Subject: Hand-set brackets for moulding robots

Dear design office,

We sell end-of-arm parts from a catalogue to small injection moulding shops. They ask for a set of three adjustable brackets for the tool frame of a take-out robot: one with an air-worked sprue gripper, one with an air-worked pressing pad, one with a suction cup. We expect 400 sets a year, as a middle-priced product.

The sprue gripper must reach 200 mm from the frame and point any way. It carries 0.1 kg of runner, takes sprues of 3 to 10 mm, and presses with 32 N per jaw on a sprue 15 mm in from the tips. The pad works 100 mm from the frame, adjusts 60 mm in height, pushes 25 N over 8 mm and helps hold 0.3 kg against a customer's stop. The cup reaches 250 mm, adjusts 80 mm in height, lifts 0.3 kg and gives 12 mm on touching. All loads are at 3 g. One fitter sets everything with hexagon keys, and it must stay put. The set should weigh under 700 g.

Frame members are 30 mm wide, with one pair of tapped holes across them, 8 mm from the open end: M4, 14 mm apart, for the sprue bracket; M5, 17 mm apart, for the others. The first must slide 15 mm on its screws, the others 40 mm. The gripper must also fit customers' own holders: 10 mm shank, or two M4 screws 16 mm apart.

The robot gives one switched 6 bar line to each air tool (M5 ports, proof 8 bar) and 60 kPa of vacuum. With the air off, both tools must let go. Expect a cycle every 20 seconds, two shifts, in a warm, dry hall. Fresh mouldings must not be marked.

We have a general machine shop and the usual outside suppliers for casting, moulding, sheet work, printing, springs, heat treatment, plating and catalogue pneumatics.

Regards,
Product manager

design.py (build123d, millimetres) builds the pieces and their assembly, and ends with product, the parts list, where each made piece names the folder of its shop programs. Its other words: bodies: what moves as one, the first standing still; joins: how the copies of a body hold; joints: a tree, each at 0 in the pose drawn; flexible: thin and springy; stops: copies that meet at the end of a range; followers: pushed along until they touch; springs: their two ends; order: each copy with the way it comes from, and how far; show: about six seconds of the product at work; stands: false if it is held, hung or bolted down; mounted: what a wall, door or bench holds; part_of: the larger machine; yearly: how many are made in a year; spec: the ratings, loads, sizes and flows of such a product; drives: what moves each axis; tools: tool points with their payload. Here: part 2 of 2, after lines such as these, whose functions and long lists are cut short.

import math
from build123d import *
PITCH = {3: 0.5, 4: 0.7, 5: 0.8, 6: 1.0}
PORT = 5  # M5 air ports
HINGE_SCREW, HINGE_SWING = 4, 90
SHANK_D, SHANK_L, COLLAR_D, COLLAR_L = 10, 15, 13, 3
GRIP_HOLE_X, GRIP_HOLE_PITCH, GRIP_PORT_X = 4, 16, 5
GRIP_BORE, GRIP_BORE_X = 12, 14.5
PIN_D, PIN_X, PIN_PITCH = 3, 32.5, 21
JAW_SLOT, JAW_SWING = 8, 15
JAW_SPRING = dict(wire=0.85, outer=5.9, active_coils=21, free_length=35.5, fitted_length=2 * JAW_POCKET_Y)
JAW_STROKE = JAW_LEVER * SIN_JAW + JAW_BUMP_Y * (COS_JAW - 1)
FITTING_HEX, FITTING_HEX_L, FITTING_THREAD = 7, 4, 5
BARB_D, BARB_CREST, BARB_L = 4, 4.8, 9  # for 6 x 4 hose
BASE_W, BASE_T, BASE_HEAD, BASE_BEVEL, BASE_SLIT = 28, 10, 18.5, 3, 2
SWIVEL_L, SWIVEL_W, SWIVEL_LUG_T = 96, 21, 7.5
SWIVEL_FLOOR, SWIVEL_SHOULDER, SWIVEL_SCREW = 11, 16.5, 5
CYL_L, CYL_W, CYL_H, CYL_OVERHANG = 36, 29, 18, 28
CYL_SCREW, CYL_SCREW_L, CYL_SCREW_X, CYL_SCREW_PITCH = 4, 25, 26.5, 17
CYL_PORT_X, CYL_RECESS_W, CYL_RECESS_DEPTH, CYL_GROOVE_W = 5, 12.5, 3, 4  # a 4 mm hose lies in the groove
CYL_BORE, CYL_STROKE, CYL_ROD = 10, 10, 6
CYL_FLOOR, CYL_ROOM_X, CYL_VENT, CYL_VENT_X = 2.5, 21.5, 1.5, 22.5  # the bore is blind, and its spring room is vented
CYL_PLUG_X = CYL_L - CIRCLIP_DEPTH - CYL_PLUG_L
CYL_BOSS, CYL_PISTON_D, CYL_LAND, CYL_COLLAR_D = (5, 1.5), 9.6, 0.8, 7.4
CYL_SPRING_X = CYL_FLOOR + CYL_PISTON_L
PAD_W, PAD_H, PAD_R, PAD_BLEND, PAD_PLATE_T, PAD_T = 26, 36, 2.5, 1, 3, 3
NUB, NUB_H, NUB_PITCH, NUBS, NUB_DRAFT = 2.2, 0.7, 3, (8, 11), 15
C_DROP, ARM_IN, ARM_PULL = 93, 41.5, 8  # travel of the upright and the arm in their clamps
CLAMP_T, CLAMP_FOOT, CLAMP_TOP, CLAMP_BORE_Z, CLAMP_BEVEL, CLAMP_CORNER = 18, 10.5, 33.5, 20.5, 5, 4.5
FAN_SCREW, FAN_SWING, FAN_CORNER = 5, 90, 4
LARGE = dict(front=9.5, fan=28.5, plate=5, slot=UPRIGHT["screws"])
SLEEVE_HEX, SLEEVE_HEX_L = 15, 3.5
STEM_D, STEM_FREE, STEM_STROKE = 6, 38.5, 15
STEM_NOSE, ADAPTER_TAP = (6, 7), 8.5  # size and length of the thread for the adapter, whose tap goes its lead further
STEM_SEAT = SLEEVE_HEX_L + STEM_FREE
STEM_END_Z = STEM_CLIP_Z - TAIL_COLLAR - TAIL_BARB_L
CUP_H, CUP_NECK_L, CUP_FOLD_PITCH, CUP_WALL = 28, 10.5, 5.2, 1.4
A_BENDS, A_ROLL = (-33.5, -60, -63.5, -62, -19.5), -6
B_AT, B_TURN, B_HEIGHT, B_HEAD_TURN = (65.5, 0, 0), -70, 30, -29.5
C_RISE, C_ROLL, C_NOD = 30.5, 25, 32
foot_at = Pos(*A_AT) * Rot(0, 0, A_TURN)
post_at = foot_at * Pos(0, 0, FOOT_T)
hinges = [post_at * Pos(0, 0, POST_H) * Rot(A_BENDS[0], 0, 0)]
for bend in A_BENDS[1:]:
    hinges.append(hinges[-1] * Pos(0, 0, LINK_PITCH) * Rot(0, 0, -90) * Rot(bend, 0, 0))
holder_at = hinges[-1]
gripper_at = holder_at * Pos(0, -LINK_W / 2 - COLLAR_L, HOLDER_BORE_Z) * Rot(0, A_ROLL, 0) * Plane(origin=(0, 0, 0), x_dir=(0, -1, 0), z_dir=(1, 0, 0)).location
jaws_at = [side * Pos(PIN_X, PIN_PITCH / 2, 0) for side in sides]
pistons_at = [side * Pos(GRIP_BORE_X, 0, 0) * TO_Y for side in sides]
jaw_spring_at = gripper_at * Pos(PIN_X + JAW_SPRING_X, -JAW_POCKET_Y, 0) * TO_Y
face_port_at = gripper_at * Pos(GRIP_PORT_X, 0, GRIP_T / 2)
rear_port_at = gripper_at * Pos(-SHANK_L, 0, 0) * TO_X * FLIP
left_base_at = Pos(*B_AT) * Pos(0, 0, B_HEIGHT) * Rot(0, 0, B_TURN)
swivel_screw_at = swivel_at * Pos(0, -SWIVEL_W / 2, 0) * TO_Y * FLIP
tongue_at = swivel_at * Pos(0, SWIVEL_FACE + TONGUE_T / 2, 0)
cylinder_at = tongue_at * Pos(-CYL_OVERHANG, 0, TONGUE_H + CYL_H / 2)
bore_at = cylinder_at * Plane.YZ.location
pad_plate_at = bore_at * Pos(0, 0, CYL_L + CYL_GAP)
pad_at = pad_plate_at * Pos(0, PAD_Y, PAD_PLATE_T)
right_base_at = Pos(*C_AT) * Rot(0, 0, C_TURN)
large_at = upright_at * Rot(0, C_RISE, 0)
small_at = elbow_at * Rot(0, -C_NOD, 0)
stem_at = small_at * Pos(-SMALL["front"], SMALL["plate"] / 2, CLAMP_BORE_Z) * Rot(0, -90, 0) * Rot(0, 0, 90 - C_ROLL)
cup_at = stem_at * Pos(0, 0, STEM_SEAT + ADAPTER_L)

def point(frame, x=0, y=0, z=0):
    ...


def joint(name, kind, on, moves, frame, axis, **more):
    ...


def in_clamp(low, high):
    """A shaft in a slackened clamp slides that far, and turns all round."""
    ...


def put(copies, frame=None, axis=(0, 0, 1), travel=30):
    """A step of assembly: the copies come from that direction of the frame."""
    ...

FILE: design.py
def made(name, material="aluminium 6061-T6", finish="aluminium", **more):
    return {name: {"folder": name.lower().replace(" ", "_"), "material": material, "finish": finish, **more}}


def thread(male, size, length, start=0, towards=1):
    return {"male": male, "d": size, "pitch": PITCH[size], "from": [0, 0, start], "to": [0, 0, start + towards * length]}


X, Y, Z, BACK_X, BACK_Z = (1, 0, 0), (0, 1, 0), (0, 0, 1), (-1, 0, 0), (0, 0, -1)
CHAIN = ["Post-1", "Link-1", "Link-2", "Link-3", "Link-4", "Gripper holder-1"]
CHAIN_BODIES = ["post", "link 1", "link 2", "link 3", "link 4", "holder"]
CLEAR_FIRST = [{"A0 turn": -150}, {"A0 turn": -60}, {"A0 turn": 60}, {"A0 turn": -90}, {"A0 turn": -150, "A6 roll": 90}]
STEEL = "stainless steel"
AIR_BAR = 6
JAW_GRIP, GRIP_REACH = 32, 25  # newtons on each jaw, that far from its pin
JAW_PUSH, PAD_PUSH = (round(AIR_BAR / 10 * math.pi * bore**2 / 4) for bore in (GRIP_BORE, CYL_BORE))  # newtons, before spring and seal drag

product = {
    "name": "Universal end-of-arm brackets, set of three",
    "yearly": 400,
    "pieces": {
        **made("Foot plate"), **made("Post"), **made("Link"), **made("Gripper holder"),
        **made("Gripper body", finish="black anodised aluminium"),
        **made("Jaw", "aluminium 7075-T6", "black anodised aluminium"),
        **made("Jaw pin", "stainless steel 420", STEEL),
        **made("Jaw piston", "acetal (POM)", "black plastic"),
        **made("Jaw spring", "spring steel", "steel"),
        **made("Left base"), **made("Swivel shaft"), **made("Tongue"), **made("Cylinder body"), **made("Pad plate"),
        **made("End plug", "acetal (POM)", "black plastic"),
        **made("Piston rod", "stainless steel 303", STEEL),
        **made("Return spring", "spring steel", "steel"),
        **made("Pad", "silicone", "translucent white"),
        **made("Right base"), **made("Upright"), **made("Large clamp"), **made("Arm"), **made("Small clamp"),
        **made("Stem sleeve", "brass C360", "nickel"),
        **made("Stem rod", "stainless steel 304", STEEL, threads=[thread(True, *STEM_NOSE, STEM_SEAT)]),
        **made("Stem spring", "stainless steel 304", STEEL),
        **made("Cup adapter", "brass C360", "nickel", threads=[thread(False, STEM_NOSE[0], ADAPTER_TAP)]),
        # Screws without a spring washer have a nylon locking patch (DIN 267-28)
        **{name: {"bought": size, "finish": STEEL} for name, size in {
            "Post screw": "ISO4762 M6x14", "Hinge screw": "ISO4762 M4x12", "Holder screw": "ISO4762 M4x14", "Base screw": "ISO4762 M5x25",
            "Swivel screw": "ISO4762 M5x16", "Rod screw": "ISO10642 M3x8", "Upright screw": "ISO4762 M5x14",
            "Arm screw": "ISO4762 M5x12", "Clamp screw": "ISO4762 M4x16", "Slot washer": "ISO7089 M5", "Guide pin": "ISO2338 3x30", "Stem clip": "DIN6799 4"}.items()},
        "Cylinder screw": {"bought": "low head socket screw DIN 7984 M4 x 25", "material": STEEL, "finish": STEEL, "grams": 2.7, "threads": [thread(True, CYL_SCREW, CYL_SCREW_L, towards=-1)]},
        "Stop washer": {"bought": "NYLON M5"},
        "Post washer": {"bought": "wide washer ISO 7093 M6, 6.4 x 18 x 1.6", "material": STEEL, "finish": STEEL, "grams": 2.8},
        "Post lock washer": {"bought": "spring lock washer M6, DIN 7980, square section, 6.1 x 9.9 x 1.6", "material": STEEL, "finish": STEEL, "grams": 0.6},
        "Lock washer": {"bought": "spring lock washer M4, DIN 7980, square section, 4.1 x 7 x 1.2", "material": STEEL, "finish": STEEL, "grams": 0.2},
        "Pivot washer": {"bought": "spring lock washer M5, DIN 7980, square section, 5.1 x 8.8 x 1.6", "material": STEEL, "finish": STEEL, "grams": 0.4},
        "Jaw seal": {"bought": "pneumatic piston lip seal, mini Y, 9 x 12 x 2.1", "material": "rubber NBR", "finish": "black rubber", "grams": 0.1},
        "Piston seal": {"bought": "pneumatic piston lip seal, mini Y, 7 x 10 x 2.1", "material": "rubber NBR", "finish": "black rubber", "grams": 0.08},
        "Guide ring": {"bought": "split piston guide ring 8 x 10 x 2", "material": "acetal (POM)", "finish": "white plastic", "grams": 0.07, "flexible": True},
        "Circlip": {"bought": "flat bore snap ring SB 11, groove 11.4 x 1.1", "material": "spring steel", "finish": "blackened steel", "grams": 0.3, "flexible": True},
        "Tail bush": {"bought": "wrapped composite bush 5 x 7 x 5", "material": "steel strip with bronze and PTFE lining", "finish": "steel", "grams": 0.7},
        "Stem bush": {"bought": "wrapped composite bush 6 x 8 x 6", "material": "steel strip with bronze and PTFE lining", "finish": "steel", "grams": 1},
        "Port plug": {"bought": "blanking plug M5, hexagon head", "material": "brass", "finish": "nickel", "grams": 1.6, "threads": [thread(True, PORT, FITTING_THREAD, towards=-1)]},
        "Plug washer": {"bought": "sealing washer M5, 5 x 8.5 x 1, red fibre", "material": "vulcanised fibre", "finish": "#8c1216 plastic", "grams": 0.05},
        "Hose barb": {"bought": "hose barb fitting M5, for 6 x 4 hose", "material": "brass", "finish": "nickel", "grams": 2.3, "threads": [thread(True, PORT, FITTING_THREAD, towards=-1)]},
        "Barb gasket": {"bought": "sealing washer M5, 5 x 8 x 1, nylon", "material": "PA6", "finish": "black plastic", "grams": 0.02},
        "Bellows cup": {"bought": "bellows suction cup 40 mm, 2.5 folds, silicone, 39 N at 60 kPa", "material": "silicone rubber", "finish": "translucent white", "grams": 11},
    },
    "bodies": {
        "frame": ["Foot plate-1", "Left base-1", "Base screw-1", "Right base-1", "Base screw-2"],
        "post": ["Post-1", "Post washer-1", "Post lock washer-1", "Post screw-1"],
        **{f"link {k}": [f"Link-{k}", f"Hinge screw-{k}", f"Lock washer-{k}"] for k in (1, 2, 3, 4)},
        "holder": ["Gripper holder-1", "Hinge screw-5", "Lock washer-5", "Holder screw-1", "Lock washer-6"],
        "gripper": ["Gripper body-1", "Jaw pin-1", "Jaw pin-2", "Jaw spring-1", "Port plug-1", "Plug washer-1", "Hose barb-1", "Barb gasket-1"],
        **{f"jaw {k}": [f"Jaw-{k}"] for k in (1, 2)},
        **{f"jaw piston {k}": [f"Jaw piston-{k}", f"Jaw seal-{k}"] for k in (1, 2)},
        "swivel shaft": ["Swivel shaft-1"],
        "head": ["Tongue-1", "Swivel screw-1", "Cylinder body-1", "Cylinder screw-1", "Cylinder screw-2", "Return spring-1", "End plug-1", "Circlip-1"],
        "pad": ["Piston rod-1", "Piston seal-1", "Guide ring-1", "Pad plate-1", "Guide pin-1", "Guide pin-2", "Rod screw-1", "Pad-1"],
        "upright": ["Upright-1", "Upright screw-1", "Upright screw-2", "Pivot washer-1", "Slot washer-1"],
        "large clamp": ["Large clamp-1", "Clamp screw-1", "Clamp screw-2"],
        "arm": ["Arm-1", "Arm screw-1", "Arm screw-2", "Pivot washer-2", "Slot washer-2"],
        "small clamp": ["Small clamp-1", "Clamp screw-3", "Clamp screw-4", "Stem sleeve-1", "Stem bush-1", "Tail bush-1", "Stem spring-1"],
        "stem": ["Stem rod-1", "Stop washer-1", "Stem clip-1", "Cup adapter-1", "Bellows cup-1"],
    },
    "joins": [
        ["Jaw pin-1", "Gripper body-1", "press"], ["Jaw pin-2", "Gripper body-1", "press"],
        ["Stem bush-1", "Stem sleeve-1", "press"], ["Tail bush-1", "Stem sleeve-1", "press"],
        ["Guide pin-1", "Pad plate-1", "press"], ["Guide pin-2", "Pad plate-1", "press"],
        # Anaerobic thread sealant seals and locks the only screwed joint of the vacuum line
        ["Cup adapter-1", "Stem rod-1", "glue"],
        ["Pad-1", "Pad plate-1", "snap"], ["Bellows cup-1", "Cup adapter-1", "snap"],
        ["Stem sleeve-1", "Small clamp-1", "clamp"],
    ],
    "joints": [
        joint("A0 turn", "hinge", "frame", "post", post_at, Z, holds_by=["Foot plate-1", "Post-1"]),
        *[joint(f"A{k + 1} bend", "hinge", *CHAIN_BODIES[k:k + 2], at, X, range=[-HINGE_SWING - bend, HINGE_SWING - bend], holds_by=CHAIN[k:k + 2], after=first)
          for k, (at, bend, first) in enumerate(zip(hinges, A_BENDS, CLEAR_FIRST))],
        joint("A6 roll", "hinge", "holder", "gripper", gripper_at * Pos(-SHANK_L / 2, 0, 0), X, holds_by=["Gripper holder-1", "Gripper body-1"]),
        *[joint(f"jaw piston {k}", "slide", "gripper", f"jaw piston {k}", at, Z, range=[0, JAW_STROKE]) for k, at in enumerate(pistons_at, 1)],
        *[joint(f"jaw {k}", "hinge", "gripper", f"jaw {k}", at, BACK_Z, range=[0, JAW_SWING]) for k, at in enumerate(jaws_at, 1)],
        joint("B1 post", "turn-slide", "frame", "swivel shaft", left_base_at, Z, range=in_clamp(B_HEIGHT + SWIVEL_SHOULDER - SWIVEL_L, B_HEIGHT - BASE_T), comes_out=True, holds_by=["Left base-1", "Swivel shaft-1"]),
        joint("B2 tilt", "hinge", "swivel shaft", "head", tongue_at, Y, range=[-HINGE_SWING, HINGE_SWING], holds_by=["Swivel shaft-1", "Tongue-1"], after={"B1 post.turn": -60}),
        joint("pad", "slide", "head", "pad", pad_plate_at, Z, range=[0, CYL_STROKE]),
        joint("C1 post", "turn-slide", "frame", "upright", right_base_at, Z, range=in_clamp(-C_DROP, 0), comes_out=True, after={"C2 shoulder": 55, "C4 wrist": 30}, holds_by=["Right base-1", "Upright-1"]),
        joint("C2 shoulder", "hinge", "upright", "large clamp", large_at, Y, range=[-C_RISE, FAN_SWING - C_RISE], holds_by=["Upright-1", "Large clamp-1"]),
        joint("C3 arm", "turn-slide", "large clamp", "arm", large_at * Pos(0, LARGE["plate"] / 2, CLAMP_BORE_Z), BACK_X, range=in_clamp(-ARM_IN, ARM_PULL), comes_out=True, holds_by=["Large clamp-1", "Arm-1"]),
        joint("C4 wrist", "hinge", "arm", "small clamp", small_at, Y, range=[C_NOD - FAN_SWING, C_NOD], holds_by=["Arm-1", "Small clamp-1"], after={"C1 post.turn": -60}),
        joint("stem", "slide", "small clamp", "stem", stem_at, BACK_Z, range=[0, STEM_STROKE]),
    ],
    "stops": [
        *[{"joint": f"jaw {k}", "at": at, "between": [f"Jaw-{k}", "Gripper body-1"]} for k in (1, 2) for at in (0, JAW_SWING)],
        {"joint": "pad", "at": 0, "between": ["Piston rod-1", "Cylinder body-1"]},
        {"joint": "pad", "at": CYL_STROKE, "between": ["Piston rod-1", "End plug-1"]},
        {"joint": "stem", "at": 0, "between": ["Stop washer-1", "Stem sleeve-1"]},
        {"joint": "stem", "at": STEM_STROKE, "between": ["Stem rod-1", "Stem sleeve-1"]},
    ],
    "followers": [{"joint": f"jaw {k}", "between": [f"Jaw-{k}", f"Jaw piston-{k}"], "toward": -1} for k in (1, 2)],
    "springs": [
        {"copy": "Jaw spring-1", "from": ["jaw 2", point(jaw_spring_at)], "to": ["jaw 1", point(jaw_spring_at, z=JAW_SPRING["fitted_length"])]},
        {"copy": "Return spring-1", "from": ["pad", point(bore_at, z=CYL_SPRING_X)], "to": ["head", point(bore_at, z=CYL_PLUG_X)]},
        {"copy": "Stem spring-1", "from": ["small clamp", point(stem_at, z=SLEEVE_HEX_L)], "to": ["stem", point(stem_at, z=STEM_SEAT)]},
    ],
    # Supply: the host robot gives 6 bar through one 3/2 valve each to the gripper's barb and the cylinder's port,
    # and 60 kPa of vacuum to the stem's barb. The brackets have no electrics and are sold without hoses.
    "drives": [
        # One port feeds both jaw pistons. As is usual in this class the jaws are not coupled, so they settle on a sprue that lies off centre
        *[{"joint": f"jaw piston {k}", "by": ["Gripper body-1", f"Jaw piston-{k}"], "rated": JAW_PUSH, "peak": JAW_PUSH, "speed": 100} for k in (1, 2)],
        {"joint": "pad", "by": ["Cylinder body-1", "Piston rod-1"], "rated": PAD_PUSH, "peak": PAD_PUSH, "speed": 200},
    ],
    "tools": [
        {"on": "Gripper body-1", "at": point(gripper_at, PIN_X + GRIP_REACH), "payload_kg": 0.1},
        {"on": "Pad-1", "at": point(pad_at, z=PAD_T + NUB_H), "payload_kg": 0.3},
        {"on": "Bellows cup-1", "at": point(cup_at, z=CUP_H), "payload_kg": 0.3},
    ],
    "order": [
        put("Foot plate-1"), put("Post-1", foot_at), *[put(copy, foot_at, BACK_Z) for copy in ("Post washer-1", "Post lock washer-1", "Post screw-1")],
        *[step for k, at in enumerate(hinges, 1) for step in (put(CHAIN[k], at, BACK_X), put(f"Lock washer-{k}", at, X), put(f"Hinge screw-{k}", at, X))],
        {"group": "gripper", "steps": [
            put("Gripper body-1"),
            *[step for k, at in enumerate(pistons_at, 1) for step in (
                {"group": f"piston {k}", "steps": [put(f"Jaw piston-{k}"), put(f"Jaw seal-{k}", at, BACK_Z, 10)]}, put(f"@piston {k}", at))],
            put("Jaw-2", jaws_at[1], Y), put("Jaw pin-2", gripper_at), put("Jaw spring-1", jaws_at[0], Y), put("Jaw-1", jaws_at[0], Y), put("Jaw pin-1", gripper_at),
            put("Plug washer-1", face_port_at), put("Port plug-1", face_port_at)]},
        put("@gripper", gripper_at, X), put("Lock washer-6", holder_at, X), put("Holder screw-1", holder_at, X),
        put("Barb gasket-1", rear_port_at), put("Hose barb-1", rear_port_at),
        put("Left base-1", left_base_at), put("Swivel shaft-1", left_base_at, Z, 40), put("Base screw-1", left_base_at, Y),
        put("Tongue-1", tongue_at, Y), put("Swivel screw-1", swivel_screw_at),
        {"group": "cylinder", "steps": [
            put("Cylinder body-1"),
            {"group": "piston", "steps": [put("Piston rod-1"), put("Piston seal-1", bore_at, Z, 35), put("Guide ring-1", bore_at, BACK_Z, 10)]}, put("@piston", bore_at, Z, 40),
            put("Return spring-1", bore_at, Z, 35), put("End plug-1", bore_at), put("Circlip-1", bore_at),
            {"group": "plate", "steps": [put("Pad plate-1"), put(["Guide pin-1", "Guide pin-2"], bore_at, BACK_Z)]}, put("@plate", bore_at),
            put("Rod screw-1", bore_at), put("Pad-1", bore_at)]},
        put("@cylinder", tongue_at), put(["Cylinder screw-1", "Cylinder screw-2"], tongue_at, Z, 45),
        put("Right base-1", right_base_at), put("Upright-1", right_base_at), put("Base screw-2", right_base_at, Y),
        put("Large clamp-1", large_at, Y), put(["Pivot washer-1", "Slot washer-1"], large_at, Y), put(["Upright screw-1", "Upright screw-2"], large_at, Y),
        put("Arm-1", large_at, BACK_X, 40), put(["Clamp screw-1", "Clamp screw-2"], large_at, Y),
        put("Small clamp-1", small_at, Y), put(["Pivot washer-2", "Slot washer-2"], small_at, Y), put(["Arm screw-1", "Arm screw-2"], small_at, Y),
        {"group": "stem", "steps": [
            put("Stem rod-1"), put("Cup adapter-1", stem_at), put("Stem spring-1", stem_at, BACK_Z, 85),
            {"group": "sleeve", "steps": [put("Stem sleeve-1"), put("Stem bush-1", stem_at), put("Tail bush-1", stem_at, BACK_Z)]}, put("@sleeve", stem_at, BACK_Z, 45),
            put("Stop washer-1", stem_at, BACK_Z), put("Stem clip-1", stem_at, BACK_X, 10), put("Bellows cup-1", stem_at)]},
        put("@stem", stem_at, Z, 40), put(["Clamp screw-3", "Clamp screw-4"], small_at, Y),
    ],
    "show": [
        {"move": {"A0 turn": -25, "A1 bend": 20, "A2 bend": 25, "A3 bend": 20, "A4 bend": 20, "A5 bend": 20, "A6 roll": 45,
                  "B1 post.slide": 10, "B1 post.turn": -45, "B2 tilt": 20, "C1 post.slide": -10, "C1 post.turn": 25, "C2 shoulder": 20, "C3 arm.slide": -10, "C3 arm.turn": 20, "C4 wrist": -15}, "seconds": 2},
        {"move": {"jaw piston 1": JAW_STROKE, "jaw piston 2": JAW_STROKE, "pad": CYL_STROKE, "stem": STEM_STROKE}, "seconds": 1},
        {"move": {"jaw piston 1": 0, "jaw piston 2": 0, "pad": 0, "stem": 0}, "seconds": 1},
        {"move": {"A0 turn": 0, "A1 bend": 0, "A2 bend": 0, "A3 bend": 0, "A4 bend": 0, "A5 bend": 0, "A6 roll": 0,
                  "B1 post.slide": 0, "B1 post.turn": 0, "B2 tilt": 0, "C1 post.slide": 0, "C1 post.turn": 0, "C2 shoulder": 0, "C3 arm.slide": 0, "C3 arm.turn": 0, "C4 wrist": 0}, "seconds": 2},
    ],
    "stands": False,
    # Each base is bolted to its own member of the host's tool frame, not to one common face
    "mounted": ["Foot plate-1", "Left base-1", "Right base-1"],
    "part_of": "take-out robot",
    "spec": {
        "grams": 621,
        "mates": [["Cylinder body-1", "M5"], ["Gripper body-1", f"holes {GRIP_HOLE_PITCH}"]],
        "work": [
            *[{"drive": f"jaw piston {k}", "by": "fluid", "out": f"jaw {k}", "travel": JAW_SWING, "newtons": JAW_GRIP * GRIP_REACH, "rated": JAW_PUSH} for k in (1, 2)],
            {"drive": "pad", "by": "fluid", "out": "pad", "travel": CYL_STROKE, "newtons": 25, "rated": PAD_PUSH}],
        "loads": [
            {"in": "Gripper body-1", "bar": 8}, {"in": "Cylinder body-1", "bar": 8},
            # each payload at 3 g
            {"on": "Gripper body-1", "newtons": 3, "way": [0, 0, -1]}, {"on": "Pad plate-1", "newtons": 9, "way": [0, 0, -1]}, {"on": "Cup adapter-1", "newtons": 9, "way": [0, 0, -1]}],
        "flows": [
            {"of": "air", "bar": AIR_BAR, "in": point(rear_port_at, z=BARB_L + FITTING_HEX_L), "out": point(gripper_at, GRIP_BORE_X + GRIP_BORE / 3), "bore": 1.5},
            {"of": "air", "bar": AIR_BAR, "in": point(cylinder_at, CYL_PORT_X, CYL_RECESS_DEPTH + 1 - CYL_W / 2), "out": point(cylinder_at, CYL_FLOOR + CYL_BOSS[1] / 2, 0.4 * CYL_BORE), "bore": 0.8},
            {"of": "air", "bar": 0.6, "in": point(cup_at, z=CUP_NECK_L + 1), "out": point(stem_at, z=STEM_END_Z + 1), "bore": 2}],
    },
}
